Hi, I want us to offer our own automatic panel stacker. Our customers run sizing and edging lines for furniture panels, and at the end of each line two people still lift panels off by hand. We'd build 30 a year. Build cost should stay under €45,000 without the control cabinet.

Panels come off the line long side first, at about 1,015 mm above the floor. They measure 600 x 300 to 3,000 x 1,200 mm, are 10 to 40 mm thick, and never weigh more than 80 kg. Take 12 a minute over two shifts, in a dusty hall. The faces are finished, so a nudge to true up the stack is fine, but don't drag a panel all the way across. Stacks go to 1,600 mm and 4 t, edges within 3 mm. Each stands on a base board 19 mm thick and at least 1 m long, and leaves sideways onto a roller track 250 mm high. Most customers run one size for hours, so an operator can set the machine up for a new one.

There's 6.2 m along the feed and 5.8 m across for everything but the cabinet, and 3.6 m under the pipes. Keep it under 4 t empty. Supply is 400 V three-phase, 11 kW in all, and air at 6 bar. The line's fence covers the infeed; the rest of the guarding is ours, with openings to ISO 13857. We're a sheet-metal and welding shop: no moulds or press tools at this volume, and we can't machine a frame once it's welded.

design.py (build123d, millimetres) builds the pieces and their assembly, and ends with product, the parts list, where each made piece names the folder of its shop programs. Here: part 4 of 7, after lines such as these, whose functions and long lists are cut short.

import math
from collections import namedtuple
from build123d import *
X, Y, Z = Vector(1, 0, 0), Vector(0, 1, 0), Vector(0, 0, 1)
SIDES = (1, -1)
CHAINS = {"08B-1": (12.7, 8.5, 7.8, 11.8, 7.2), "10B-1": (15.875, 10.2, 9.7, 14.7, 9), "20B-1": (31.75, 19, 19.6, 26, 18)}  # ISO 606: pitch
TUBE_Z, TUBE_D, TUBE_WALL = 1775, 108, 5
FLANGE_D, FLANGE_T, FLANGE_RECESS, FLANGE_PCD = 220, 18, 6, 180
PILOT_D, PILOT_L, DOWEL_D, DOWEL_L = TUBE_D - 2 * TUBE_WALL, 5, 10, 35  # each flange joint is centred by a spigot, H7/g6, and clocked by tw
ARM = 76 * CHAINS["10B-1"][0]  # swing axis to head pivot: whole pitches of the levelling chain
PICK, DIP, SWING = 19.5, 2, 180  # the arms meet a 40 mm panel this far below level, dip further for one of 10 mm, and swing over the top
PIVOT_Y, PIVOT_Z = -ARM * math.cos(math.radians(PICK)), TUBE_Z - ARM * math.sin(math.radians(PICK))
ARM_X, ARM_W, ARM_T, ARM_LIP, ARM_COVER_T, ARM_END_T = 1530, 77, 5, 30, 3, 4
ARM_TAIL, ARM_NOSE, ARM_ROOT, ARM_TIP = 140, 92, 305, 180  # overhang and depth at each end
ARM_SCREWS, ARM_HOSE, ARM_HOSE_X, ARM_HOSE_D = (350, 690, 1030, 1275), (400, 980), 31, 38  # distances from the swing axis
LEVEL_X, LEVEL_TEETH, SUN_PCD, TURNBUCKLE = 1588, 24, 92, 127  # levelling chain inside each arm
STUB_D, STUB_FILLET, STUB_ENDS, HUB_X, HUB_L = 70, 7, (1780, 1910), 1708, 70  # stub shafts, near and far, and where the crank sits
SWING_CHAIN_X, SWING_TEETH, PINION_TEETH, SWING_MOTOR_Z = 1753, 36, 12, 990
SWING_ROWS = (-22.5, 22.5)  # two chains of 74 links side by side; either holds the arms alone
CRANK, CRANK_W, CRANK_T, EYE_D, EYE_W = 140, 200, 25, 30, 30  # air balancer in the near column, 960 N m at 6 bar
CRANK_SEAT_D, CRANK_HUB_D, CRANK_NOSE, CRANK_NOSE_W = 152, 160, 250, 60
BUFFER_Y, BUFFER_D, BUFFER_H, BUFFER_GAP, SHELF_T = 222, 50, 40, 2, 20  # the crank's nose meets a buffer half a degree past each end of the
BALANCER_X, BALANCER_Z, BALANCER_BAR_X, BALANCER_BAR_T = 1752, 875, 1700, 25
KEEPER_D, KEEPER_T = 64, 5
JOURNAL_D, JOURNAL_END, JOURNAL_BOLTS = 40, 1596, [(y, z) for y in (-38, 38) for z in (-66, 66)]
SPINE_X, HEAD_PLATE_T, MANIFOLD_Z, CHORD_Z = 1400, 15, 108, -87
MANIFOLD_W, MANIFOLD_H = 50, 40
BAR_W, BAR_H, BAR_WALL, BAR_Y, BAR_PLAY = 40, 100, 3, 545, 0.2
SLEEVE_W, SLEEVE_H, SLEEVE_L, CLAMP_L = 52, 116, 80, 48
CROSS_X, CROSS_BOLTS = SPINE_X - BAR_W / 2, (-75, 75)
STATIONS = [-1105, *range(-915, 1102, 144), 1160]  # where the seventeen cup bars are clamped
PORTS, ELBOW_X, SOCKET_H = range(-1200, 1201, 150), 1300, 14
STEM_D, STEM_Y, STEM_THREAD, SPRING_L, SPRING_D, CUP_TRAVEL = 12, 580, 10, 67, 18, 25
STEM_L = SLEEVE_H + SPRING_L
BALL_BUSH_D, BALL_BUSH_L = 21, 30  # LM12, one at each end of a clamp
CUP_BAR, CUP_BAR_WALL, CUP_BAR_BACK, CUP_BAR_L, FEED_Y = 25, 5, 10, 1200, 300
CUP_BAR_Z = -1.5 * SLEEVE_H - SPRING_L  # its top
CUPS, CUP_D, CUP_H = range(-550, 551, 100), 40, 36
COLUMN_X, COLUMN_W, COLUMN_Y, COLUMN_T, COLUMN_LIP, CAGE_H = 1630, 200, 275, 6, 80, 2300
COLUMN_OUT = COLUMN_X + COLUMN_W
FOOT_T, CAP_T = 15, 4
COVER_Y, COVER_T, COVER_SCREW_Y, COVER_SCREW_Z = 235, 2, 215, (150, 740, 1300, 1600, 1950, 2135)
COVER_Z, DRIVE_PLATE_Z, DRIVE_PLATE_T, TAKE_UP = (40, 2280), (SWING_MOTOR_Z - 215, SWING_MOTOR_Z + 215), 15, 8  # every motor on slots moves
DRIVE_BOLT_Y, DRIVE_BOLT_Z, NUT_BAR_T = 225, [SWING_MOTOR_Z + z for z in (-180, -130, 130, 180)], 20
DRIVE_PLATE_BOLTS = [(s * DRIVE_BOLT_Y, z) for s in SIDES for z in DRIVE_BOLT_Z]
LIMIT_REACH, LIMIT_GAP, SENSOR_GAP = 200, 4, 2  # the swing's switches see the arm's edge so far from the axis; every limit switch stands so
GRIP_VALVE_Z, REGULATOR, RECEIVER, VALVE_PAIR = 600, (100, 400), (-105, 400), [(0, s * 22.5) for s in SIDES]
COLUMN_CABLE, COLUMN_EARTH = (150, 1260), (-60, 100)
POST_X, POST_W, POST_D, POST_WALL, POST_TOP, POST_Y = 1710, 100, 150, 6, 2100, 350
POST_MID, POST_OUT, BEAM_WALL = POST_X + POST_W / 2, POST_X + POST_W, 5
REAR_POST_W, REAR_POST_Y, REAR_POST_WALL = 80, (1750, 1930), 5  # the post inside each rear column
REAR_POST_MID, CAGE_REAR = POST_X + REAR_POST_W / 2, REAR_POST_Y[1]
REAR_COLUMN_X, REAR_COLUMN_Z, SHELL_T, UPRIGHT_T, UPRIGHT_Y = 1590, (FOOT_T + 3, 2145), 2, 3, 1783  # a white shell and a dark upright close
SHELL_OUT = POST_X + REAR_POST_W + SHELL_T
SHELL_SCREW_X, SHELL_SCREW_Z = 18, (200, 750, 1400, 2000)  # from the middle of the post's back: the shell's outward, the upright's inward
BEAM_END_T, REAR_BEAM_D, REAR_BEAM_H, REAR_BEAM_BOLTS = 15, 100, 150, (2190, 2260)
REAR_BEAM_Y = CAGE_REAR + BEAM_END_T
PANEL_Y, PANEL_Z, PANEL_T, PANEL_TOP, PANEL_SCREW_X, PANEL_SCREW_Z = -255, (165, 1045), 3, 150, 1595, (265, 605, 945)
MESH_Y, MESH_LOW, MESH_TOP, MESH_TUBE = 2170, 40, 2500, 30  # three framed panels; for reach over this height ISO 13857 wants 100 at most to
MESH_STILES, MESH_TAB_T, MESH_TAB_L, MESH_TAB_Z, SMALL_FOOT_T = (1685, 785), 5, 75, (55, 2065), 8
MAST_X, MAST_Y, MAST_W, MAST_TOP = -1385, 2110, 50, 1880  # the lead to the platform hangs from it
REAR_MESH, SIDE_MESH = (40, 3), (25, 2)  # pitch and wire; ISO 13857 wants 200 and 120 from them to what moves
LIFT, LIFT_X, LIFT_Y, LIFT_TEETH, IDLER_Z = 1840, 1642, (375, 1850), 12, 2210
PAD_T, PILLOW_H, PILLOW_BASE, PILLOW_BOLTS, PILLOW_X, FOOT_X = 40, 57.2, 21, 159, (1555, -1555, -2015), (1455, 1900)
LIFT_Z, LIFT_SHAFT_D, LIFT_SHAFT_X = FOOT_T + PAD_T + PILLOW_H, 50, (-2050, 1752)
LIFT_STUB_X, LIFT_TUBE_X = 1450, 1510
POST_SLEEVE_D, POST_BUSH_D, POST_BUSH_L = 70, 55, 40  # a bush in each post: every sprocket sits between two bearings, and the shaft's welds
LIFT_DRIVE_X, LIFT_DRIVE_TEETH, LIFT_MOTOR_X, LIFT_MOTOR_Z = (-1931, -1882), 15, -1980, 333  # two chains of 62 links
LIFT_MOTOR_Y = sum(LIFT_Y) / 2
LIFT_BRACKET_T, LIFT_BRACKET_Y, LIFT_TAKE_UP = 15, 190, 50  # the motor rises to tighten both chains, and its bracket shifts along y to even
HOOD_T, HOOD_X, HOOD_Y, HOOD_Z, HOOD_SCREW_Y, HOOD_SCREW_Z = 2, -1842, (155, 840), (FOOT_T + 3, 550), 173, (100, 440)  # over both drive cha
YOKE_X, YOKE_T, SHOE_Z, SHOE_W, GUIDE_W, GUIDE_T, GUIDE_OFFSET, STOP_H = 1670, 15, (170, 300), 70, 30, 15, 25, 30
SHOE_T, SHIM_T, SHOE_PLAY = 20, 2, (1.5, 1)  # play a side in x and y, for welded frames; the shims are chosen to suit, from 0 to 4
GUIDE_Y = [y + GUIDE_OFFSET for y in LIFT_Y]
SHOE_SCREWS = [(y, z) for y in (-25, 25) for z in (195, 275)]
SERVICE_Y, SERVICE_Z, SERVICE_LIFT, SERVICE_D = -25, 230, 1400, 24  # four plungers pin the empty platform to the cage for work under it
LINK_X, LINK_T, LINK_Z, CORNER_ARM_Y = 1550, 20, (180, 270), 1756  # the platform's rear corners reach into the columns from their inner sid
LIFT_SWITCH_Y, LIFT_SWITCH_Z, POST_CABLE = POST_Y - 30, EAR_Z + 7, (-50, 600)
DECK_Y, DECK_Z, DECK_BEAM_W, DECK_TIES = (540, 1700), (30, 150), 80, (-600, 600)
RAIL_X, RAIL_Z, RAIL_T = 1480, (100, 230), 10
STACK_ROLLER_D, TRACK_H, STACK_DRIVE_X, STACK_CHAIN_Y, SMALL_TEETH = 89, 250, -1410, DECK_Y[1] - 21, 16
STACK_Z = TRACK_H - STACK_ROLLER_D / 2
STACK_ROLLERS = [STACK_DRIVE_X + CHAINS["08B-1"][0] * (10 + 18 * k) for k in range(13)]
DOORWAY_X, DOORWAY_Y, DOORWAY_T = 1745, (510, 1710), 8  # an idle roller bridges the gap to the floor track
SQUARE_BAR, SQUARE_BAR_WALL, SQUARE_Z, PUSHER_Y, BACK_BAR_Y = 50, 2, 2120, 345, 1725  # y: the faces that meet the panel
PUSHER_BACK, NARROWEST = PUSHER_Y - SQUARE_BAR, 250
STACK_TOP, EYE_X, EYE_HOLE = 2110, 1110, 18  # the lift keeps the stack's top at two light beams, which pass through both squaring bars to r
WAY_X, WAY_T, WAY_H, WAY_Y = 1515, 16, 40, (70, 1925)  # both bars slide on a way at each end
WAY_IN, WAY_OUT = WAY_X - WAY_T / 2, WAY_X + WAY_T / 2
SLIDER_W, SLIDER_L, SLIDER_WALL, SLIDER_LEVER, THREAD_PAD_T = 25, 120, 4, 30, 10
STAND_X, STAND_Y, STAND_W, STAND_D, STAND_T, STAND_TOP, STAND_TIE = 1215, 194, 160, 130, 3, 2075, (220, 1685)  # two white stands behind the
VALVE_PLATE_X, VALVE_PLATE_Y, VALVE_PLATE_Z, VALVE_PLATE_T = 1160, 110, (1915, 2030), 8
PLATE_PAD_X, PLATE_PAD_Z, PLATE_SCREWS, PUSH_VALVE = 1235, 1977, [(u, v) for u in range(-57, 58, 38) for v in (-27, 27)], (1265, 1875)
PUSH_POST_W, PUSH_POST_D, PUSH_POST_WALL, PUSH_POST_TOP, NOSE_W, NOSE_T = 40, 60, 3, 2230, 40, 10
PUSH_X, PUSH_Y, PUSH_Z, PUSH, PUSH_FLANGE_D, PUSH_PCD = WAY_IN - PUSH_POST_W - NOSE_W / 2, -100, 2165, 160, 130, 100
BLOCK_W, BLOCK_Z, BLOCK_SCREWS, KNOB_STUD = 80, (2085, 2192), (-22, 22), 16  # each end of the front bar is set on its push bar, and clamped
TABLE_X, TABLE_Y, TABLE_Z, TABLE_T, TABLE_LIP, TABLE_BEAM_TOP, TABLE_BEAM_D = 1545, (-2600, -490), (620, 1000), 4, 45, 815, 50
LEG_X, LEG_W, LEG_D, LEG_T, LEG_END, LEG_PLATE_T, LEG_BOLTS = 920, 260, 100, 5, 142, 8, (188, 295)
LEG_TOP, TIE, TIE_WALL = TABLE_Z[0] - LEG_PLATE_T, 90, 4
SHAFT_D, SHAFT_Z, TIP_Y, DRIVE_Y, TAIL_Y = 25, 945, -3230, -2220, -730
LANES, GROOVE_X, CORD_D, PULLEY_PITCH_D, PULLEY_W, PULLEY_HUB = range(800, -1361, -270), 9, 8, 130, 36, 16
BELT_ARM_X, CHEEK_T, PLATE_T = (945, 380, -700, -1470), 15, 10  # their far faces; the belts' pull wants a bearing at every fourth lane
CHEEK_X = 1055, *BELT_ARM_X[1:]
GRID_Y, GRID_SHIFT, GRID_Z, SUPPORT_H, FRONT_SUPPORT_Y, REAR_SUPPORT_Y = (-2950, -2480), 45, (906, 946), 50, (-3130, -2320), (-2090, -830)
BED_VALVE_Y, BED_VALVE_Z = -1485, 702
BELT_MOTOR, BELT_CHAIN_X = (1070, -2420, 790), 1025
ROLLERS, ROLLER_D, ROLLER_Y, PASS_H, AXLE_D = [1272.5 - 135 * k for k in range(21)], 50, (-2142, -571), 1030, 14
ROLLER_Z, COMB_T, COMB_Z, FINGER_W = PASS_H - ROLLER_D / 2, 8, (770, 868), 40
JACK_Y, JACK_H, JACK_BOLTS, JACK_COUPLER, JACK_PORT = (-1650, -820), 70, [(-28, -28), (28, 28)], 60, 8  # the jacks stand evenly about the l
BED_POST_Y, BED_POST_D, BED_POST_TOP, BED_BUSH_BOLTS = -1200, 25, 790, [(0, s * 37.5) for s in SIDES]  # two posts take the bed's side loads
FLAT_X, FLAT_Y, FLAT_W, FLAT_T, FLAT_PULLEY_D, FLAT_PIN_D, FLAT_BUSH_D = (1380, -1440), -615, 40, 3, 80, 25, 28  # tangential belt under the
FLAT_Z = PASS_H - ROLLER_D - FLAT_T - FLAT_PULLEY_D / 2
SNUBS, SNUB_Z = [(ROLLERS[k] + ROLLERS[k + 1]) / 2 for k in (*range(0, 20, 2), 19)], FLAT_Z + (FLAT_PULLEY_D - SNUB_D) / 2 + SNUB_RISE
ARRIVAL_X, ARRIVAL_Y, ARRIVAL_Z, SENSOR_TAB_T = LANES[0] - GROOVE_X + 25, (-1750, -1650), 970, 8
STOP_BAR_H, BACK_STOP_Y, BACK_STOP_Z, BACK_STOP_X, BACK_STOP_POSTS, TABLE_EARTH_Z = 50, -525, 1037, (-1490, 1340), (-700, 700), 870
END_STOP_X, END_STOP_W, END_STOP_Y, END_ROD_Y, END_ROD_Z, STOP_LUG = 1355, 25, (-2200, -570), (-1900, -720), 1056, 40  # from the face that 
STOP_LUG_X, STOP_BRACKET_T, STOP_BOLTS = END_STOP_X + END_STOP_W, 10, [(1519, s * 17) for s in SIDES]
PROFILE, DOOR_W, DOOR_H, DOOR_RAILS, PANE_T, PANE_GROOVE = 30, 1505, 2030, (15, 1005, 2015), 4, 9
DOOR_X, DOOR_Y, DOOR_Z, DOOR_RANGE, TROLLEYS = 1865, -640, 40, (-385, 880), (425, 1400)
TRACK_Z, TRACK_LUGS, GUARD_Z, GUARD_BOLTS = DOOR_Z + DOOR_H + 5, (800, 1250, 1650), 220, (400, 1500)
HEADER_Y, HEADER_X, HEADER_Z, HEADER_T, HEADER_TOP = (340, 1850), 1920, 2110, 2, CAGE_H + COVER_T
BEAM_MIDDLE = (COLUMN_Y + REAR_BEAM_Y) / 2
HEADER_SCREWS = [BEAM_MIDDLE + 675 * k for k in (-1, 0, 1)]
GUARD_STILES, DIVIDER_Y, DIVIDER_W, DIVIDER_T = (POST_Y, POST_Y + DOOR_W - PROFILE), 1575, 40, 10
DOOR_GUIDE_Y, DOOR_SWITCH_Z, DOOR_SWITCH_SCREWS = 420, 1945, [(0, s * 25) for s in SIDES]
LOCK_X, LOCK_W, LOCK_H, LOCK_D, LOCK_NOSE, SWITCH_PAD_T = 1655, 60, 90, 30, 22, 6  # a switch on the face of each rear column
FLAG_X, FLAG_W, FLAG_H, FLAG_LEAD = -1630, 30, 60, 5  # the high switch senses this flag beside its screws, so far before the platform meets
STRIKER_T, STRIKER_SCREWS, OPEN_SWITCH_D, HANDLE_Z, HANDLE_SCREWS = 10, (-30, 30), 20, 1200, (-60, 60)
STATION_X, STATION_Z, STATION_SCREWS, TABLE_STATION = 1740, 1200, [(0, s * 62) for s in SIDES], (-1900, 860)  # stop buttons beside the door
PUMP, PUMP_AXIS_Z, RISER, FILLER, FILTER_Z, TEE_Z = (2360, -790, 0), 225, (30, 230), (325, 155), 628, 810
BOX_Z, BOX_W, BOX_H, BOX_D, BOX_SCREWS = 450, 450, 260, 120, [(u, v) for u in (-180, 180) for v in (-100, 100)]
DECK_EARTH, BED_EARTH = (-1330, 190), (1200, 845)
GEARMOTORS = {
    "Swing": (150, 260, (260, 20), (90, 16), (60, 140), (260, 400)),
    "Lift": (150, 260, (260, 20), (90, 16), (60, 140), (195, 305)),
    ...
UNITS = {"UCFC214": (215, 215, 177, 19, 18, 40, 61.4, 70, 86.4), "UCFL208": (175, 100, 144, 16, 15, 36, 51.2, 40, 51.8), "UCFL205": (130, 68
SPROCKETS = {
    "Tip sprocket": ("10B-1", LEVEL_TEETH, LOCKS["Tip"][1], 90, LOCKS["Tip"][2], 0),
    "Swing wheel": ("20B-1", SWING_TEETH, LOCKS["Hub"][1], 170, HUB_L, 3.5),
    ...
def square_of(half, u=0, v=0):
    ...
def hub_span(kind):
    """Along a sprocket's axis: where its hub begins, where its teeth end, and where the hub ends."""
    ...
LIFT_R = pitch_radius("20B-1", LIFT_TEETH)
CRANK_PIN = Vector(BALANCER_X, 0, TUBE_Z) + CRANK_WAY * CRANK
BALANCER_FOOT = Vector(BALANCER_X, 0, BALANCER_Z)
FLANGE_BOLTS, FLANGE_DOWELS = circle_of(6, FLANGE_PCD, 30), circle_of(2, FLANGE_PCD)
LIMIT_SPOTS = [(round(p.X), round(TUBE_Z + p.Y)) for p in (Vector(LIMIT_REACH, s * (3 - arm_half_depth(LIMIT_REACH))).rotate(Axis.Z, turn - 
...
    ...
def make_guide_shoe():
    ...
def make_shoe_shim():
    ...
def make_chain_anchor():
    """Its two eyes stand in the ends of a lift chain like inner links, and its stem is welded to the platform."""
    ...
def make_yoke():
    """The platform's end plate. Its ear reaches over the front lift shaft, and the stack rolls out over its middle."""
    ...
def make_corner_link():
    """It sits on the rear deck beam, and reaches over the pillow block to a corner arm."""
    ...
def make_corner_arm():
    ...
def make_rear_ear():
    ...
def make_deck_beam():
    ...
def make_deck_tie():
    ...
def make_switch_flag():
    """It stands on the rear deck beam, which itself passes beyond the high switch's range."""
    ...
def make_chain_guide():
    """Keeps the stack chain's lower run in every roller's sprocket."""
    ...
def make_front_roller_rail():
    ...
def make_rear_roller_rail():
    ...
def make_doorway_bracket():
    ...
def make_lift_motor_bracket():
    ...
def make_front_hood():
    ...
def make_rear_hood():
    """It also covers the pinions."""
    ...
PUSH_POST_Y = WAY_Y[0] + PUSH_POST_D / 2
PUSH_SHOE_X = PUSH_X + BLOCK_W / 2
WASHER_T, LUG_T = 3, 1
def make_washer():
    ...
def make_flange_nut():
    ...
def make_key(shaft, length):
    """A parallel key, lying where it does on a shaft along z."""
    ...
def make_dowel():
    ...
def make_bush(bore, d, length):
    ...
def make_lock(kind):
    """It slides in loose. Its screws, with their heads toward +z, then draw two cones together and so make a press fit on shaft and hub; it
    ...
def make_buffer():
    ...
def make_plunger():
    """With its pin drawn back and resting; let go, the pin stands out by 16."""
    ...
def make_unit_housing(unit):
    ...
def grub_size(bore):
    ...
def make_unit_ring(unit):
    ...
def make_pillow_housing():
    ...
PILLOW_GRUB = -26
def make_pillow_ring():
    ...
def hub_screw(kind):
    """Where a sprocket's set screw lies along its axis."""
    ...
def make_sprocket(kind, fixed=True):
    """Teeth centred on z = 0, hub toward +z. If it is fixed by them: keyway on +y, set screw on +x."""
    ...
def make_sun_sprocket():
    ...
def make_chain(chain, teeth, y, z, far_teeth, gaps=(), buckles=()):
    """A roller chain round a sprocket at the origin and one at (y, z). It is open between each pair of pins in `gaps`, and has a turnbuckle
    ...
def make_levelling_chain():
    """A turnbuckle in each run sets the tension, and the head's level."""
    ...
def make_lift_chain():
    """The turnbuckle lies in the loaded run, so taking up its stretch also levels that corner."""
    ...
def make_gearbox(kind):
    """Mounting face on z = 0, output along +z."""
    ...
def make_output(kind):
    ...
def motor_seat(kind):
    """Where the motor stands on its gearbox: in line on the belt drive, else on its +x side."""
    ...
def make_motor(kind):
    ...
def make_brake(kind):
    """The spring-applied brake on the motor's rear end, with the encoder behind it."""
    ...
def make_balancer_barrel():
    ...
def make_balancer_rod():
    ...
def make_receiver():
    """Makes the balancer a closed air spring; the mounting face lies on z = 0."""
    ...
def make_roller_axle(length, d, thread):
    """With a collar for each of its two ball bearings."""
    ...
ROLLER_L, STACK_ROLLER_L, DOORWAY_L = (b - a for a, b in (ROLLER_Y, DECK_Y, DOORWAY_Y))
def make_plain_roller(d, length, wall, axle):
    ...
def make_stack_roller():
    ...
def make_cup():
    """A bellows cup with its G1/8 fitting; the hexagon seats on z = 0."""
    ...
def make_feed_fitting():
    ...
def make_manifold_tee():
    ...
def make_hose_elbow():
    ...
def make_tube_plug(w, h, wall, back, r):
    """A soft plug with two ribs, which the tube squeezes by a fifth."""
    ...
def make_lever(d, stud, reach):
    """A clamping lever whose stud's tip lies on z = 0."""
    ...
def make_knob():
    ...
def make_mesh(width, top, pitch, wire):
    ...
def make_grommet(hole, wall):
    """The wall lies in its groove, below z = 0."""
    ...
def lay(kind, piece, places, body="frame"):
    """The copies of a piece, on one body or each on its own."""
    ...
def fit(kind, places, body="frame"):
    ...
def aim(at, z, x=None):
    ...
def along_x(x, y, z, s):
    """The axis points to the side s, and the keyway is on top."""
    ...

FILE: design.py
def facing(x, y, z, s):
    """Upright, and turned end for end if s is -1."""
    return Pos(x, y, z) * Rot(0, 0, 90 - 90 * s)


def on(places, spots, z=0, flip=False):
    """Spots on the plane z of each place; flipped, a screw's head lies below that plane."""
    return [place * Pos(u, v, z) * Rot(180 * flip, 0, 0) for place in places for u, v in spots]


def grubs(places, bore, z, length, s=1):
    return [place * aim((s * (bore / 2 + length), 0, z), X * s) for place in places]


def ring_grubs(places, unit):
    *_, hub, height, bore, _ = UNITS[unit]
    return grubs(places, bore, (hub + height) / 2, grub_size(bore))


def hub_grubs(places, kind, length):
    return grubs(places, SPROCKETS[kind][2], hub_screw(kind), length)


def motor_screws(kind, plate):
    return on([MOTORS[kind]], square_of(GEARMOTORS[kind][3][0]), plate)


def numbered(name, count, each=1):
    return [f"{name} {k + 1}" for k in range(count) for _ in range(each)]


def repeated(bodies, each):
    return [body for body in bodies for _ in range(each)]


CENTRE, MIDDLE = [(0, 0)], Location()
COLUMNS = [facing(s * COLUMN_X, 0, 0, s) for s in SIDES]
OUTSIDES = [facing(s * COLUMN_OUT, 0, 0, s) for s in SIDES]
FEET = [MIDDLE, Pos(0, 0, FOOT_T) * Rot(0, 180, 0)]
MESH_MID, SIDE_BAY = MESH_Y + MESH_TUBE / 2, sum(MESH_STILES) / 2
SHELL_SCREWS = [[aim((s * (REAR_POST_MID + way * SHELL_SCREW_X), CAGE_REAR + t, z), Y) for s in SIDES for z in SHELL_SCREW_Z] for way, t in zip(SIDES, (SHELL_T, UPRIGHT_T))]
SWUNG = Pos(0, 0, TUBE_Z) * Rot(PICK, 0, 0)
ARMS = [SWUNG * Rot(0, 90 - 90 * s, 0) * Pos(ARM_X, 0, 0) for s in SIDES]
HALVES = [SWUNG * along_x(0, 0, 0, s) for s in SIDES]
STUBS = on(HALVES, CENTRE, STUB_X)
SWING_UNITS = [along_x(s * (COLUMN_X + COLUMN_T), 0, TUBE_Z, s) for s in SIDES] + [along_x(-COLUMN_OUT - DRIVE_PLATE_T, 0, TUBE_Z, -1)]
SUNS = [along_x(s * LEVEL_X, 0, TUBE_Z, -s) for s in SIDES]
TIP_UNITS = [SWUNG * along_x(s * ARM_X, -ARM, 0, -s) for s in SIDES]
SWING_WHEEL, SWING_PINION, CRANK_HUB = along_x(-SWING_CHAIN_X, 0, TUBE_Z, -1), along_x(-SWING_CHAIN_X, 0, SWING_MOTOR_Z, 1), SWUNG * along_x(HUB_X, 0, 0, 1)
BALANCER_WAY = (CRANK_PIN - BALANCER_FOOT).normalized()
BUFFER_Z = TUBE_Z + CRANK_NOSE_W / 2 + BUFFER_GAP + BUFFER_H
HEAD = Pos(0, PIVOT_Y, PIVOT_Z)
JOURNALS = [HEAD * along_x(s * JOURNAL_X, 0, 0, s) for s in SIDES]
TIP_WHEELS = [HEAD * along_x(s * LEVEL_X, 0, 0, -s) for s in SIDES]
SOCKETS = on([HEAD], [(s * ELBOW_X, 0) for s in SIDES], MANIFOLD_Z + MANIFOLD_H / 2)
CORNERS = [HEAD * Pos(a * CROSS_X, b * BAR_Y, 0) for a in SIDES for b in SIDES]
CLAMPS = [HEAD * facing(x, s * BAR_Y, -SLEEVE_H, s) for x in STATIONS for s in SIDES]
CUP_BARS = [HEAD * Pos(x, 0, CUP_BAR_Z) for x in STATIONS]
STEMS = [(0, s * STEM_Y) for s in SIDES]
BALL_BUSHES = [place for s in SIDES for place in on(CLAMPS, [(0, STEM_Y - BAR_Y)], s * (SLEEVE_H / 2 - BALL_BUSH_L), s < 0)]
PILLOWS = [facing(x, y, LIFT_Z, s) for y in LIFT_Y for x, s in zip(PILLOW_X, (1, -1, 1))]
POST_SLEEVES = [along_x(s * POST_X, y, LIFT_Z, s) for y in LIFT_Y for s in SIDES]
LIFT_SHAFTS = ["front lift shaft", "rear lift shaft"]
MOTORS = {
    "Swing": along_x(-COLUMN_OUT - DRIVE_PLATE_T, 0, SWING_MOTOR_Z, 1),
    "Lift": aim((LIFT_MOTOR_X, LIFT_MOTOR_Y, LIFT_MOTOR_Z), X, Z),
    "Stack": aim((STACK_DRIVE_X, DECK_Y[1] + RAIL_T, STACK_Z), -Y, X),
    "Roller": aim((FLAT_X[0], ROLLER_Y[1] + COMB_T, FLAT_Z), -Y, -X),
    "Belt": along_x(*BELT_MOTOR, -1),
}
LIFT_WHEELS = [along_x(s * LIFT_X, y, LIFT_Z, -s) for y in LIFT_Y for s in SIDES]
DRIVE_WHEELS = [along_x(x, y, LIFT_Z, s) for x, y, s in zip(LIFT_DRIVE_X, LIFT_Y, SIDES)]
LIFT_PINIONS = [MOTORS["Lift"] * Pos(0, 0, x - LIFT_MOTOR_X) for x in LIFT_DRIVE_X]
ANCHORS = [facing(s * LIFT_X, y - LIFT_R, 0, s) for y in LIFT_Y for s in SIDES]

WASHERS = {  # under the M16 bolts that pass through cored holes or slots
    "Hub": on(SWING_UNITS[:2], HUB_BOLTS, UNITS["UCFC214"][4]),
    "Outer hub": on(SWING_UNITS[2:], HUB_BOLTS, UNITS["UCFC214"][4]),
    "Pillow": on(PILLOWS, [(0, s * PILLOW_BOLTS / 2) for s in SIDES], PILLOW_BASE - PILLOW_H),
    "Drive plate": [along_x(-COLUMN_OUT - DRIVE_PLATE_T, y, z, -1) for y, z in DRIVE_PLATE_BOLTS + OUTER_PLATE_BOLTS],
    "Lift": motor_screws("Lift", LIFT_BRACKET_T),
}
LIGHT_WHEELS = [aim((STACK_DRIVE_X, STACK_CHAIN_Y, STACK_Z), -Y, X), along_x(BELT_CHAIN_X, *BELT_MOTOR[1:], 1)]
LIGHT_BODIES = ["stack motor", "belt motor"]
PIN_PLACES = {
    "crank": [CRANK_HUB * Pos(CRANK, 0, 0)],
    "balancer": [along_x(BALANCER_BAR_X, 0, BALANCER_Z, 1)],
    "idler": [along_x(s * POST_OUT, y, IDLER_Z, -s) for y in LIFT_Y for s in SIDES],
    "belt": [aim((FLAT_X[1], ROLLER_Y[1] + COMB_T, FLAT_Z), -Y, X)],
}
KEEPERS = [place * Pos(0, 0, pin_length(kind)) for kind, places in PIN_PLACES.items() for place in places]
KEEPER_BODIES = ["arms", *["frame"] * 5, "bed"]
STACK_AXLES, TABLE_AXLES = [aim((x, DECK_Y[0], STACK_Z), Y, X) for x in STACK_ROLLERS], [aim((x, ROLLER_Y[0], ROLLER_Z), Y, X) for x in ROLLERS]
SNUB_AXLES, DOORWAY_AXLES = [aim((x, ROLLER_Y[1], SNUB_Z), -Y, X) for x in SNUBS], [aim((DOORWAY_X, DOORWAY_Y[0], STACK_Z), Y, X)]
PUSHES = [aim((s * PUSH_X, PUSH_Y, PUSH_Z), Y, X * s) for s in SIDES]
STANDS = [Pos(s * STAND_X, STAND_Y, 0) for s in SIDES]
PUSH_POSTS = [facing(s * (WAY_IN - PUSH_POST_W / 2), PUSH_POST_Y, 0, s) for s in SIDES]
PLATE_FACE = VALVE_PLATE_Y - VALVE_PLATE_T / 2
PUSH_VALVES = [aim((s * PUSH_VALVE[0], PLATE_FACE, PUSH_VALVE[1]), -Y, X) for s in SIDES]
BLOCK_Y = PUSHER_BACK - BLOCK_W / 2
PUSH_SHOES = [facing(s * PUSH_SHOE_X, BLOCK_Y, SQUARE_Z, s) for s in SIDES]
GRIP_VALVES = [along_x(s * COLUMN_X, 0, GRIP_VALVE_Z, -s) for s in SIDES]
REGULATORS = [column * along_x(0, *REGULATOR, -1) for column in COLUMNS]
AIR_RECEIVER = COLUMNS[0] * along_x(COLUMN_T, *RECEIVER, 1)
BED_VALVE, DUMP_VALVE = along_x(TABLE_T - TABLE_X, BED_VALVE_Y, BED_VALVE_Z, 1), COLUMNS[1] * along_x(0, *RECEIVER, -1)
SLIDERS = [Pos(s * WAY_X, BACK_BAR_Y + SLIDER_L / 2, SQUARE_Z) * Rot(0, 90 - 90 * s, 0) for s in SIDES]
LEGS = [facing(a * LEG_X, y, 0, s) for y, s in zip(TABLE_Y, SIDES) for a in SIDES]
LEG_SPOTS = [leg * aim((0, 0, z), -Y) for leg in LEGS for z in LEG_BOLTS]
SHAFTS = {"tip shaft": TIP_Y, "drive shaft": DRIVE_Y, "tail shaft": TAIL_Y}
PULLEYS = [along_x(x - PULLEY_W / 2, y, SHAFT_Z, 1) for y in SHAFTS.values() for x in LANES]
SHAFT_UNITS = [along_x(x + CHEEK_T, y, SHAFT_Z, 1) if x != plates[-1] or y == DRIVE_Y else along_x(x, y, SHAFT_Z, -1) for y, plates in zip(SHAFTS.values(), (BELT_ARM_X, BELT_ARM_X, CHEEK_X)) for x in plates] + [along_x(TABLE_X, DRIVE_Y, SHAFT_Z, 1)]
UNIT_BODIES, UNIT_BOLTS = repeated(SHAFTS, len(BELT_ARM_X)) + ["drive shaft"], [(u, 0) for u in SHAFT_BOLTS]
GRID_BARS = [[Pos(0, y + shift, 0) for y in GRID_Y] for shift in (0, GRID_SHIFT, 0)]  # by bay
JACKS, BED_BUSHES = [Pos(s * LEG_X, y, LEG_TOP) for s in SIDES for y in JACK_Y], [Pos(s * LEG_X, BED_POST_Y, COMB_Z[0]) for s in SIDES]
FLAT_PULLEYS = [aim((x, FLAT_Y + FLAT_W / 2 + 5, FLAT_Z), -Y, -X) for x in FLAT_X]
STOP_RODS = [along_x(STOP_LUG_X - STEM_THREAD, y, END_ROD_Z, 1) for y in END_ROD_Y]
STOP_BRACKETS = [Pos(0, y, TABLE_Z[1]) for y in END_ROD_Y]
DOOR, GUARD = Pos(DOOR_X, DOOR_Y, DOOR_Z), Pos(-POST_OUT - PROFILE / 2, POST_Y - PROFILE / 2, GUARD_Z)
STILES = [(0, PROFILE / 2), (0, DOOR_W - PROFILE / 2)]
LOCK_STILE_Y = DOOR_Y + STILES[1][1]
STRIKER, HANDLE = Pos(DOOR_X - PROFILE / 2, LOCK_STILE_Y, DOOR_SWITCH_Z), along_x(DOOR_X + PROFILE / 2, LOCK_STILE_Y, HANDLE_Z, 1)
OPEN_SWITCH = aim((POST_MID, POST_Y + POST_D / 2, DOOR_SWITCH_Z), Y, X)
COLUMN_SWITCHES = [aim((s * LOCK_X, REAR_POST_Y[0] - SHELL_T - SWITCH_PAD_T, DOOR_SWITCH_Z), -Y, X * s) for s in SIDES]  # the guard lock, and the lift's high switch
SWITCH_RISES = [abs(LOCK_STILE_Y + travel - switch.position.Y) for travel, switch in zip(DOOR_RANGE, (OPEN_SWITCH, COLUMN_SWITCHES[0]))]
STOP_STATIONS = [aim((STATION_X, CAGE_REAR + UPRIGHT_T, STATION_Z), Y, -X), along_x(-TABLE_X, *TABLE_STATION, -1)]
BOX, PUMP_RISER = along_x(-COLUMN_OUT - COVER_T, 0, BOX_Z, -1), Pos(*PUMP) * Pos(*RISER, 0)
ARM_SEEN, YOKE_SEEN, EYE_OUT = ARM_X + ARM_W + ARM_COVER_T + LIMIT_GAP, YOKE_X + YOKE_T + LIMIT_GAP, 16  # the switches' faces, and how far the arrival cells stand out
SENSORS = [along_x(-ARM_SEEN, -y, z, 1) for y, z in LIMIT_SPOTS] + [along_x(-YOKE_SEEN, LIFT_SWITCH_Y, LIFT_SWITCH_Z, 1)]
PHOTOCELLS = [aim((s * EYE_X, PUSHER_BACK + SENSOR_GAP, STACK_TOP), Y) for s in SIDES] + [Pos(ARRIVAL_X, y, ARRIVAL_Z + SENSOR_TAB_T + EYE_OUT) for y in ARRIVAL_Y]
EARTHS = [
    *[column * along_x(0, *COLUMN_EARTH, -1) for column in COLUMNS], aim((BACK_STOP_POSTS[0], BACK_STOP_Y + 30, TABLE_EARTH_Z), Y, -X),
    aim((DECK_EARTH[0], DECK_Y[1] + RAIL_T, DECK_EARTH[1]), Y, -Z), aim((BED_EARTH[0], ROLLER_Y[1] + COMB_T, BED_EARTH[1]), Y, Z),
]
EARTH_BODIES = [*["frame"] * 3, "platform", "bed"]
CUP_BODIES = len(STATIONS)


if __name__ == "__main__":
    assembly = Compound(children=[
        *lay("Column", make_column(), COLUMNS),  # Column
        *lay("Column cap", make_column_cap(), on(COLUMNS, CENTRE, CAGE_H - CAP_T)),  # Column cap
        *lay("Column foot", make_column_foot(), FEET),  # Column foot
        *lay("Post foot", make_post_foot(), FEET),  # Post foot
        *lay("Bearing foot", make_bearing_foot(), [Pos(0, y, 0) for y in LIFT_Y]),  # Bearing foot
        *lay("Post", make_post(), [Pos(s * POST_MID, POST_Y, 0) for s in SIDES]),  # Post
        *lay("Rear post", make_rear_post(), [Pos(s * REAR_POST_MID, sum(REAR_POST_Y) / 2, 0) for s in SIDES]),  # Rear post
        *lay("Side beam", make_side_beam(), [Pos(s * POST_MID, 0, (POST_TOP + CAGE_H) / 2) for s in SIDES]),  # Side beam
        *lay("Beam end", make_beam_end(), [Pos(s * POST_MID, CAGE_REAR, 0) for s in SIDES]),  # Beam end
        *lay("Rear beam", make_rear_beam(), [Pos(0, REAR_BEAM_Y + REAR_BEAM_D / 2, CAGE_H - REAR_BEAM_H / 2)]),  # Rear beam
        *lay("Beam plug", make_tube_plug(REAR_BEAM_D, REAR_BEAM_H, 4, 4, 2), [along_x(s * POST_OUT, REAR_BEAM_Y + REAR_BEAM_D / 2, CAGE_H - REAR_BEAM_H / 2, s) for s in SIDES]),  # Beam plug
        *fit("Beam screw", [aim((s * POST_MID, REAR_BEAM_Y + 4, z), Y) for s in SIDES for z in REAR_BEAM_BOLTS]),  # Beam screw
        *lay("Front panel", make_front_panel(), [Pos(0, PANEL_Y, 0)]),  # Front panel
        *lay("Panel lug", make_panel_lug(), [Pos(s * PANEL_SCREW_X, PANEL_Y + PANEL_T, 0) for s in SIDES]),  # Panel lug
        *fit("Panel screw", [aim((s * PANEL_SCREW_X, PANEL_Y, z), -Y) for s in SIDES for z in PANEL_SCREW_Z]),  # Panel screw
        *lay("Column cover", make_column_cover(), OUTSIDES[:1]),  # Column cover
        *lay("Upper cover", make_upper_cover(), OUTSIDES[1:]),  # Upper cover
        *lay("Top cover", make_top_cover(), OUTSIDES[1:]),  # Top cover
        *lay("Lower cover", make_lower_cover(), OUTSIDES[1:]),  # Lower cover
        *fit("Cover screw", [along_x(s * (COLUMN_OUT + COVER_T), b * COVER_SCREW_Y, z, s) for s, heights in zip(SIDES, (COVER_SCREW_Z[:-1], COVER_SCREW_Z)) for z in heights for b in SIDES] + [Pos(s * POST_MID, y, HEADER_TOP + HEADER_T * (s > 0)) for s in SIDES for y in HEADER_SCREWS]),  # Cover screw
        *lay("Near shell", make_near_shell(), [MIDDLE]),  # Near shell
        *lay("Far shell", make_far_shell(), [MIDDLE]),  # Far shell
        *lay("Near upright", make_near_upright(), [MIDDLE]),  # Near upright
        *lay("Far upright", make_far_upright(), [MIDDLE]),  # Far upright
        *fit("Shell screw", SHELL_SCREWS[0] + SHELL_SCREWS[1]),  # Shell screw
        *lay("Switch pad", make_switch_pad(), COLUMN_SWITCHES),  # Switch pad
        *lay("Guard pad", make_guard_pad(), [along_x(-SHELL_OUT, GUARD_STILES[1], GUARD_Z + z, -1) for z in GUARD_BOLTS]),  # Guard pad
        *lay("Beam cover", make_beam_cover(), [facing(0, BEAM_MIDDLE, 0, s) for s in SIDES]),  # Beam cover
        *lay("Mesh rail", make_mesh_rail(), [Pos(s * SIDE_BAY, MESH_MID, z) for s in SIDES for z in MESH_RAILS]),  # Mesh rail
        *lay("Long mesh rail", make_long_mesh_rail(), [Pos(0, MESH_MID, z) for z in MESH_RAILS]),  # Long mesh rail
        *lay("Mesh stile", make_mesh_stile(), [Pos(s * MESH_STILES[0], MESH_MID, 0) for s in SIDES]),  # Mesh stile
        *lay("Tall mesh stile", make_tall_mesh_stile(), [Pos(s * MESH_STILES[1], MESH_MID, 0) for s in SIDES]),  # Tall mesh stile
        *lay("Mesh plug", make_tube_plug(MESH_TUBE, MESH_TUBE, 2, 2, 1), [Pos(s * x, MESH_MID, MESH_TOP) for x in MESH_STILES for s in SIDES]),  # Mesh plug
        *lay("Mesh", make_mesh(MESH_BAYS[0], MESH_TOP, *REAR_MESH), [Pos(s * SIDE_BAY, MESH_Y + MESH_TUBE, 0) for s in SIDES]),  # Mesh
        *lay("Tall mesh", make_mesh(MESH_BAYS[1], MESH_TOP, *REAR_MESH), [Pos(0, MESH_Y + MESH_TUBE, 0)]),  # Tall mesh
        *lay("Side mesh", make_mesh(MESH_Y - MESH_TAB_Y - 10, CAGE_H - REAR_BEAM_H, *SIDE_MESH), [Pos(s * (MESH_STILES[0] - MESH_TUBE / 2), (MESH_Y + MESH_TAB_Y) / 2, 0) * Rot(0, 0, 90 * s) for s in SIDES]),  # Side mesh
        *lay("Mesh plate", make_mesh_plate(), [Pos(s * MESH_STILES[0], 0, 0) for s in SIDES]),  # Mesh plate
        *lay("Mesh spacer", make_mesh_spacer(), [Pos(s * MESH_STILES[0], 0, z) for s in SIDES for z in MESH_TAB_Z]),  # Mesh spacer
        *lay("Mesh tab", make_mesh_tab(), [facing(0, MESH_TAB_Y - MESH_TAB_T / 2, z, s) for s in SIDES for z in MESH_TAB_Z]),  # Mesh tab
        *fit("Mesh screw", [aim((s * (REAR_POST_MID - SHELL_SCREW_X), MESH_TAB_Y, z), Y) for s in SIDES for z in MESH_TAB_Z]),  # Mesh screw
        *lay("Small foot", make_small_foot(), [Pos(s * MESH_STILES[1], MESH_MID, 0) for s in SIDES]),  # Small foot
        *lay("Mast foot", make_small_foot(), [Pos(MAST_X, MAST_Y, 0) * Rot(0, 0, 90)]),  # Mast foot
        *lay("Mast", make_mast(), [Pos(MAST_X, MAST_Y, 0)]),  # Mast
        *lay("Mast plug", make_tube_plug(MAST_W, MAST_W, 2, 2, 1), [Pos(MAST_X, MAST_Y, MAST_TOP)]),  # Mast plug

        *lay("Half tube", make_half_tube(), HALVES, "arms"),  # Half tube
        *lay("Tube flange", make_tube_flange(), HALVES[:1] + on(HALVES, CENTRE, ARM_X, True), "arms"),  # Tube flange
        *lay("Spigot flange", make_spigot_flange(), on(HALVES[1:], CENTRE, -PILOT_L), "arms"),  # Spigot flange
        *lay("Dowel", make_dowel(), on(HALVES[:1], FLANGE_DOWELS, -DOWEL_L / 2) + on(HALVES, FLANGE_DOWELS, ARM_X + (ARM_T - DOWEL_L) / 2), "arms"),  # Dowel
        *fit("Flange bolt", on(HALVES[:1], FLANGE_BOLTS, FLANGE_T), "arms"),  # Flange bolt
        *fit("Flange nut", on(HALVES[1:], FLANGE_BOLTS, FLANGE_T), "arms"),  # Flange nut
        *fit("Tube bolt", on(HALVES, FLANGE_BOLTS, ARM_X - FLANGE_T, True), "arms"),  # Tube bolt
        *lay("Near arm", make_near_arm(), ARMS[:1], "arms"),  # Near arm
        *lay("Far arm", make_far_arm(), ARMS[1:], "arms"),  # Far arm
        *lay("Arm tip plate", make_arm_tip_plate(), on(ARMS, [(0, -ARM - ARM_NOSE - ARM_END_T)]), "arms"),  # Arm tip plate
        *lay("Arm root plate", make_arm_root_plate(), on(ARMS, [(0, ARM_TAIL)]), "arms"),  # Arm root plate
        *lay("Arm cover", make_arm_cover(), on(ARMS, [(ARM_W, 0)]), "arms"),  # Arm cover
        *fit("Arm screw", [arm * along_x(ARM_W + ARM_COVER_T, y, z, 1) for arm in ARMS for y, z in ARM_COVER_SCREWS], "arms"),  # Arm screw
        *lay("Hose grommet", make_grommet(ARM_HOSE_D, ARM_T), [arm * hole for arm, s in zip(ARMS, SIDES) for hole in hose_holes(-s)], "arms"),  # Hose grommet
        *lay("Balancer stub", make_balancer_stub(), STUBS[:1], "arms"),  # Balancer stub
        *lay("Stub shaft", make_stub_shaft(), STUBS[1:], "arms"),  # Stub shaft
        *lay("Stub flange", make_stub_flange(), on(HALVES, CENTRE, ARM_X + ARM_T), "arms"),  # Stub flange
        *lay("Hub lock", make_lock("Hub"), [SWING_WHEEL, CRANK_HUB * Pos(0, 0, HUB_L / 2)], "arms"),  # Hub lock
        *lay("Swing bearing", make_unit_housing("UCFC214"), SWING_UNITS),  # Swing bearing
        *lay("Swing bearing ring", make_unit_ring("UCFC214"), SWING_UNITS, "arms"),  # Swing bearing ring
        *lay("Washer", make_washer(), [place for places in WASHERS.values() for place in places]),  # Washer
        *fit("Hub bolt", on(WASHERS["Hub"], CENTRE, WASHER_T)),  # Hub bolt
        *fit("Outer hub bolt", on(WASHERS["Outer hub"], CENTRE, WASHER_T)),  # Outer hub bolt
        *lay("Bearing plate", make_bearing_plate(), OUTSIDES[1:]),  # Bearing plate
        *lay("Short nut bar", make_short_nut_bar(), [Pos(COLUMN_T - COLUMN_OUT, s * DRIVE_BOLT_Y, 0) for s in SIDES]),  # Short nut bar
        *lay("Sun hub", make_sun_hub(), [along_x(s * COLUMN_X, 0, TUBE_Z, -s) for s in SIDES]),  # Sun hub
        *lay("Sun sprocket", make_sun_sprocket(), SUNS),  # Sun sprocket
        *fit("Sun screw", on(SUNS, SUN_SCREWS, CHAINS["10B-1"][4] / 2)),  # Sun screw
        *lay("Levelling chain", make_levelling_chain(), [Pos(s * LEVEL_X, 0, TUBE_Z) for s in SIDES], "arms"),  # Levelling chain
        *lay("Tip bearing", make_unit_housing("UCFL208"), TIP_UNITS, "arms"),  # Tip bearing
        *lay("Tip bearing ring", make_unit_ring("UCFL208"), TIP_UNITS, "head"),  # Tip bearing ring
        *fit("Medium grub", ring_grubs(TIP_UNITS, "UCFL208"), "head"),  # Medium grub
        *fit("Tip bolt", on(TIP_UNITS, [(u, 0) for u in TIP_BOLTS], UNITS["UCFL208"][4]), "arms"),  # Tip bolt
        *fit("Tip nut", on(TIP_UNITS, [(u, 0) for u in TIP_BOLTS], -ARM_T, True), "arms"),  # Tip nut
        *lay("Swing wheel", make_sprocket("Swing wheel", False), [SWING_WHEEL], "arms"),  # Swing wheel
        *lay("Swing chain", make_chain("20B-1", SWING_TEETH, 0, SWING_MOTOR_Z - TUBE_Z, PINION_TEETH), [Pos(row - SWING_CHAIN_X, 0, TUBE_Z) for row in SWING_ROWS]),  # Swing chain
        *lay("Swing pinion", make_sprocket("Swing pinion"), [SWING_PINION], "swing motor"),  # Swing pinion
        *lay("Nut bar", make_nut_bar(), [Pos(COLUMN_T - COLUMN_OUT, s * DRIVE_BOLT_Y, 0) for s in SIDES]),  # Nut bar
        *lay("Drive plate", make_drive_plate(), OUTSIDES[1:]),  # Drive plate
        *fit("Drive plate bolt", on(WASHERS["Drive plate"], CENTRE, WASHER_T)),  # Drive plate bolt
        *lay("Swing gearbox", make_gearbox("Swing"), [MOTORS["Swing"]]),  # Swing gearbox
        *lay("Swing output", make_output("Swing"), [MOTORS["Swing"]], "swing motor"),  # Swing output
        *lay("Swing motor", make_motor("Swing"), [MOTORS["Swing"] * motor_seat("Swing")]),  # Swing motor
        *lay("Swing brake", make_brake("Swing"), [MOTORS["Swing"] * motor_seat("Swing")]),  # Swing brake
        *fit("Large motor bolt", motor_screws("Swing", DRIVE_PLATE_T) + on(WASHERS["Lift"], CENTRE, WASHER_T)),  # Large motor bolt
        *lay("Crank hub", make_crank_hub(), [CRANK_HUB], "arms"),  # Crank hub
        *lay("Crank", make_crank(), [CRANK_HUB * Rot(0, 0, -PICK - DIP)], "arms"),  # Crank
        *lay("Crank pin", make_crank_pin(), PIN_PLACES["crank"], "arms"),  # Crank pin
        *lay("Buffer shelf", make_buffer_shelf(), [Pos(COLUMN_X, 0, BUFFER_Z + SHELF_T / 2) * Rot(90 - 90 * s, 0, 0) for s in SIDES]),  # Buffer shelf
        *lay("Buffer", make_buffer(), on([MIDDLE], [(HUB_X + CRANK_T / 2, s * BUFFER_Y) for s in SIDES], BUFFER_Z, True)),  # Buffer
        *lay("Balancer bar", make_balancer_bar(), [Pos(BALANCER_BAR_X, 0, BALANCER_Z)]),  # Balancer bar
        *lay("Balancer pin", make_balancer_pin(), PIN_PLACES["balancer"]),  # Balancer pin
        *lay("Balancer barrel", make_balancer_barrel(), [aim(BALANCER_FOOT, BALANCER_WAY, X)], "balancer"),  # Balancer barrel
        *lay("Balancer rod", make_balancer_rod(), [aim(CRANK_PIN, BALANCER_WAY, X)], "balancer rod"),  # Balancer rod
        *lay("Receiver", make_receiver(), [AIR_RECEIVER]),  # Receiver
        *lay("Keeper", make_keeper(), KEEPERS, KEEPER_BODIES),  # Keeper
        *fit("Keeper screw", on(KEEPERS, CENTRE, KEEPER_T), KEEPER_BODIES),  # Keeper screw

        *lay("Journal", make_journal(), JOURNALS, "head"),  # Journal
        *lay("Tip sprocket", make_sprocket("Tip sprocket", False), TIP_WHEELS, "head"),  # Tip sprocket
        *lay("Tip lock", make_lock("Tip"), on(TIP_WHEELS, CENTRE, sum(hub_span("Tip sprocket")[::2]) / 2, True), "head"),  # Tip lock
        *lay("Journal plate", make_journal_plate(), [HEAD * facing(s * JOURNAL_X, 0, 0, s) for s in SIDES], "head"),  # Journal plate
        *fit("Journal screw", on(JOURNALS, JOURNAL_BOLTS, -HEAD_PLATE_T, True), "head"),  # Journal screw
        *lay("Spine plate", make_spine_plate(), [HEAD * facing(s * SPINE_X, 0, 0, s) for s in SIDES], "head"),  # Spine plate
        *lay("Manifold", make_manifold(), [HEAD * Pos(0, 0, MANIFOLD_Z)], "head"),  # Manifold
        *lay("Spine chord", make_spine_chord(), [HEAD * Pos(0, 0, CHORD_Z)], "head"),  # Spine chord
        *lay("Knob", make_knob(), on([HEAD], [(s * (SPINE_X + HEAD_PLATE_T / 2), 0) for s in SIDES], SPINE_TOP), "head"),  # Knob
        *lay("Manifold tee", make_manifold_tee(), on([HEAD], [(x, 0) for x in PORTS], MANIFOLD_Z + MANIFOLD_H / 2), "head"),  # Manifold tee
        *lay("Hose socket", make_hose_socket(), SOCKETS, "head"),  # Hose socket
        *lay("Hose elbow", make_hose_elbow(), on(SOCKETS, CENTRE, SOCKET_H), "head"),  # Hose elbow
        *lay("Cross bar", make_cross_bar(), [HEAD * facing(s * CROSS_X, 0, 0, s) for s in SIDES], "head"),  # Cross bar

        *fit("Cross bar screw", on(JOURNALS, [(u, 0) for u in CROSS_BOLTS], -HEAD_PLATE_T - BAR_WALL, True), "head"),  # Cross bar screw
        *lay("Long bar", make_long_bar(), on([HEAD], [(0, s * BAR_Y) for s in SIDES], -SLEEVE_H), "head"),  # Long bar
        *lay("Corner sleeve", make_corner_sleeve(), [corner * Rot(0, 0, 90) for corner in CORNERS] + on(CORNERS, CENTRE, -SLEEVE_H), "head"),  # Corner sleeve
        *fit("Corner bolt", on(CORNERS, CENTRE, SLEEVE_H / 2), "head"),  # Corner bolt
        *fit("Corner nut", on(CORNERS, CENTRE, -1.5 * SLEEVE_H, True), "head"),  # Corner nut
        *lay("Bar plug", make_tube_plug(BAR_W, BAR_H, BAR_WALL, BAR_WALL, 1.5), [HEAD * aim((a * CROSS_X, b * (BAR_Y + SLEEVE_L / 2), 0), Y * b, X) for a in SIDES for b in SIDES] + [HEAD * along_x(a * (CROSS_X + SLEEVE_L / 2), b * BAR_Y, -SLEEVE_H, a) for a in SIDES for b in SIDES], "head"),  # Bar plug
        *lay("Station clamp", make_station_clamp(), CLAMPS, "head"),  # Station clamp
        *lay("Ball bush", make_bush(STEM_D + 0.04, BALL_BUSH_D, BALL_BUSH_L), BALL_BUSHES, "head"),  # Ball bush
        *lay("Station lever", make_lever(6, 12, 42), [clamp * Pos(0, 0, BAR_H / 2) * Rot(0, 0, -90) for clamp in CLAMPS], "head"),  # Station lever
        *lay("Stem spring", make_stem_spring(), on(CUP_BARS, STEMS), "head"),  # Stem spring
        *lay("Stem", make_stem(), on(CUP_BARS, STEMS, -STEM_THREAD), numbered("cups", CUP_BODIES, 2)),  # Stem
        *lay("Stem sleeve", make_stem_sleeve(), on(CUP_BARS, STEMS), numbered("cups", CUP_BODIES, 2)),  # Stem sleeve
        *lay("Stem nut", make_flange_nut(), on(CUP_BARS, STEMS, STEM_L), numbered("cups", CUP_BODIES, 2)),  # Stem nut
        *lay("Cup bar", make_cup_bar(), on(CUP_BARS, CENTRE, -CUP_BAR / 2), numbered("cups", CUP_BODIES)),  # Cup bar
        *lay("Cup bar plug", make_tube_plug(CUP_BAR, CUP_BAR, CUP_BAR_WALL, CUP_BAR_BACK, 1), [bar * aim((0, s * CUP_BAR_L / 2, -CUP_BAR / 2), Y * s, X * -s) for bar in CUP_BARS for s in SIDES], numbered("cups", CUP_BODIES, 2)),  # Cup bar plug
        *lay("Feed fitting", make_feed_fitting(), on(CUP_BARS, [(0, s * FEED_Y) for s in SIDES]), numbered("cups", CUP_BODIES, 2)),  # Feed fitting
        *lay("Cup", make_cup(), on(CUP_BARS, [(0, y) for y in CUPS], -CUP_BAR), numbered("cups", CUP_BODIES, len(CUPS))),  # Cup

        *lay("Bearing pad", make_bearing_pad(), on(PILLOWS, CENTRE, FOOT_T - LIFT_Z)),  # Bearing pad
        *lay("Pillow block", make_pillow_housing(), PILLOWS),  # Pillow block
        *lay("Pillow ring", make_pillow_ring(), PILLOWS, repeated(LIFT_SHAFTS, 3)),  # Pillow ring
        *fit("Large grub", ring_grubs(SWING_UNITS, "UCFC214") + on(PILLOWS, [(PILLOW_GRUB, 0)], LIFT_SHAFT_D / 2 + 10), ["arms"] * 3 + repeated(LIFT_SHAFTS, 3)),  # Large grub
        *fit("Pillow bolt", on(WASHERS["Pillow"], CENTRE, WASHER_T)),  # Pillow bolt
        *lay("Post sleeve", make_post_sleeve(), POST_SLEEVES[:2]),  # Post sleeve
        *lay("Rear sleeve", make_rear_sleeve(), POST_SLEEVES[2:]),  # Rear sleeve
        *lay("Post bush", make_bush(LIFT_SHAFT_D + 0.1, POST_BUSH_D, POST_BUSH_L), POST_SLEEVES),  # Post bush
        *lay("Lift tube", make_lift_tube(), [along_x(0, y, LIFT_Z, 1) for y in LIFT_Y], LIFT_SHAFTS),  # Lift tube
        *lay("Lift stub", make_lift_stub(), [along_x(LIFT_STUB_X, y, LIFT_Z, 1) for y in LIFT_Y], LIFT_SHAFTS),  # Lift stub
        *lay("Lift drive stub", make_lift_drive_stub(), [along_x(LIFT_SHAFT_X[0], y, LIFT_Z, 1) for y in LIFT_Y], LIFT_SHAFTS),  # Lift drive stub
        *lay("Lift key", make_key(LIFT_SHAFT_D, LIFT_KEY_L), [along_x(x, y, LIFT_Z, 1) for y in LIFT_Y for x in LIFT_KEYS], repeated(LIFT_SHAFTS, 2)),  # Lift key
        *lay("Lift drive key", make_key(LIFT_SHAFT_D, DRIVE_KEY_L), [along_x(DRIVE_KEY_X, y, LIFT_Z, 1) for y in LIFT_Y], LIFT_SHAFTS),  # Lift drive key
        *lay("Lift sprocket", make_sprocket("Lift sprocket"), LIFT_WHEELS, repeated(LIFT_SHAFTS, 2)),  # Lift sprocket
        *lay("Lift drive sprocket", make_sprocket("Lift drive sprocket"), DRIVE_WHEELS, LIFT_SHAFTS),  # Lift drive sprocket
        *lay("Lift pinion", make_sprocket("Lift pinion"), LIFT_PINIONS, "lift motor"),  # Lift pinion
        *fit("Hub grub", hub_grubs(DRIVE_WHEELS, "Lift drive sprocket", 20), LIFT_SHAFTS),  # Hub grub
        *fit("Pinion grub", hub_grubs([SWING_PINION], "Swing pinion", 10) + hub_grubs(LIFT_PINIONS, "Lift pinion", 10) + hub_grubs(LIFT_WHEELS, "Lift sprocket", 10), ["swing motor", *repeated(["lift motor", *LIFT_SHAFTS], 2)]),  # Pinion grub
        *lay("Idler pin", make_idler_pin(), PIN_PLACES["idler"]),  # Idler pin
        *lay("Idler", make_sprocket("Idler", False), [along_x(s * LIFT_X, y, IDLER_Z, s) for y in LIFT_Y for s in SIDES], numbered("idler", 4)),  # Idler
        *lay("Lift chain", make_lift_chain(), [Pos(s * LIFT_X, y, LIFT_Z) for y in LIFT_Y for s in SIDES]),  # Lift chain
        *lay("Lift drive chain", make_chain("20B-1", LIFT_DRIVE_TEETH, LIFT_MOTOR_Y - LIFT_Y[0], LIFT_MOTOR_Z - LIFT_Z, PINION_TEETH), [facing(x, y, LIFT_Z, s) for x, y, s in zip(LIFT_DRIVE_X, LIFT_Y, SIDES)]),  # Lift drive chain
        *lay("Lift motor bracket", make_lift_motor_bracket(), [Pos(LIFT_MOTOR_X, LIFT_MOTOR_Y, 0)]),  # Lift motor bracket
        *lay("Front hood", make_front_hood(), [Pos(LIFT_MOTOR_X, LIFT_MOTOR_Y, 0)]),  # Front hood
        *lay("Rear hood", make_rear_hood(), [Pos(LIFT_MOTOR_X, LIFT_MOTOR_Y, 0)]),  # Rear hood
        *fit("Hood screw", [along_x(LIFT_MOTOR_X - HOOD_T, LIFT_MOTOR_Y + s * HOOD_SCREW_Y, z, -1) for s in SIDES for z in HOOD_SCREW_Z]),  # Hood screw
        *lay("Lift gearbox", make_gearbox("Lift"), [MOTORS["Lift"]]),  # Lift gearbox
        *lay("Lift output", make_output("Lift"), [MOTORS["Lift"]], "lift motor"),  # Lift output
        *lay("Lift motor", make_motor("Lift"), [MOTORS["Lift"] * motor_seat("Lift")]),  # Lift motor
        *lay("Lift brake", make_brake("Lift"), [MOTORS["Lift"] * motor_seat("Lift")]),  # Lift brake
        *lay("Guide bar", make_guide_bar(), [Pos(s * (POST_X - GUIDE_T / 2), y, 0) for s in SIDES for y in GUIDE_Y]),  # Guide bar
        *lay("Lift stop", make_lift_stop(), [Pos(s * (POST_X - GUIDE_T / 2), y, z) for s in SIDES for y in GUIDE_Y for z in (SHOE_Z[0] - STOP_H, SHOE_Z[1] + LIFT)]),  # Lift stop
        *lay("Yoke", make_yoke(), [Pos(x, 0, 0) for x in (YOKE_X, -YOKE_X - YOKE_T)], "platform"),  # Yoke
        *lay("Corner link", make_corner_link(), [Pos(x, 0, 0) for x in (LINK_X, -LINK_X - LINK_T)], "platform"),  # Corner link
        *lay("Corner arm", make_corner_arm(), [facing(0, CORNER_ARM_Y + YOKE_T / 2, 0, s) for s in SIDES], "platform"),  # Corner arm
        *lay("Rear ear", make_rear_ear(), [Pos(x, 0, 0) for x in (YOKE_X, -YOKE_X - YOKE_T)], "platform"),  # Rear ear
        *lay("Shoe shim", make_shoe_shim(), [facing(s * (YOKE_X + YOKE_T), y, 0, s) for s in SIDES for y in GUIDE_Y], "platform"),  # Shoe shim
        *lay("Guide shoe", make_guide_shoe(), [facing(s * (YOKE_X + YOKE_T + SHIM_T), y, 0, s) for s in SIDES for y in GUIDE_Y], "platform"),  # Guide shoe
        *fit("Shoe screw", [along_x(s * YOKE_X, guide + y, z, -s) for s in SIDES for guide in GUIDE_Y for y, z in SHOE_SCREWS], "platform"),  # Shoe screw
        *lay("Chain anchor", make_chain_anchor(), ANCHORS, "platform"),  # Chain anchor
        *lay("Plunger", make_plunger(), [along_x(s * x, y + SERVICE_Y, SERVICE_Z, -s) for x, y in zip((YOKE_X, LINK_X), LIFT_Y) for s in SIDES], "platform"),  # Plunger
        *lay("Deck beam", make_deck_beam(), [Pos(0, y + s * DECK_BEAM_W / 2, sum(DECK_Z) / 2) for y, s in zip(DECK_Y, SIDES)], "platform"),  # Deck beam
        *lay("Deck tie", make_deck_tie(), [Pos(x, 0, sum(DECK_Z) / 2) for x in DECK_TIES], "platform"),  # Deck tie
        *lay("Switch flag", make_switch_flag(), [Pos(FLAG_X, DECK_Y[1], 0)], "platform"),  # Switch flag
        *lay("Chain guide", make_chain_guide(), [Pos(0, STACK_CHAIN_Y, 0)], "platform"),  # Chain guide
        *lay("Front roller rail", make_front_roller_rail(), [Pos(0, DECK_Y[0] - RAIL_T, 0)], "platform"),  # Front roller rail
        *lay("Rear roller rail", make_rear_roller_rail(), [Pos(0, DECK_Y[1], 0)], "platform"),  # Rear roller rail
        *lay("Stack axle", make_roller_axle(STACK_ROLLER_L, 20, 10), STACK_AXLES, "platform"),  # Stack axle
        *lay("Stack roller", make_stack_roller(), STACK_AXLES, numbered("stack roller", len(STACK_AXLES))),  # Stack roller
        *lay("Doorway bracket", make_doorway_bracket(), [facing(DOORWAY_X, y, 0, s) for y, s in zip(DOORWAY_Y, SIDES)]),  # Doorway bracket
        *lay("Doorway axle", make_roller_axle(DOORWAY_L, 20, 10), DOORWAY_AXLES),  # Doorway axle
        *lay("Doorway roller", make_plain_roller(STACK_ROLLER_D, DOORWAY_L, 3, 20), DOORWAY_AXLES, "doorway roller"),  # Doorway roller
        *fit("Stack roller bolt", [place for axles, length, t in ((STACK_AXLES, STACK_ROLLER_L, RAIL_T), (DOORWAY_AXLES, DOORWAY_L, DOORWAY_T)) for place in on(axles, CENTRE, -t, True) + on(axles, CENTRE, length + t)], ["platform"] * 2 * len(STACK_AXLES) + ["frame"] * 2),  # Stack roller bolt
        *lay("Stack chain", make_chain("08B-1", SMALL_TEETH, STACK_ROLLERS[-1] - STACK_DRIVE_X, 0, SMALL_TEETH), [Pos(STACK_DRIVE_X, STACK_CHAIN_Y, STACK_Z) * Rot(0, 0, -90)], "platform"),  # Stack chain
        *lay("Light sprocket", make_sprocket("Light sprocket"), LIGHT_WHEELS, LIGHT_BODIES),  # Light sprocket
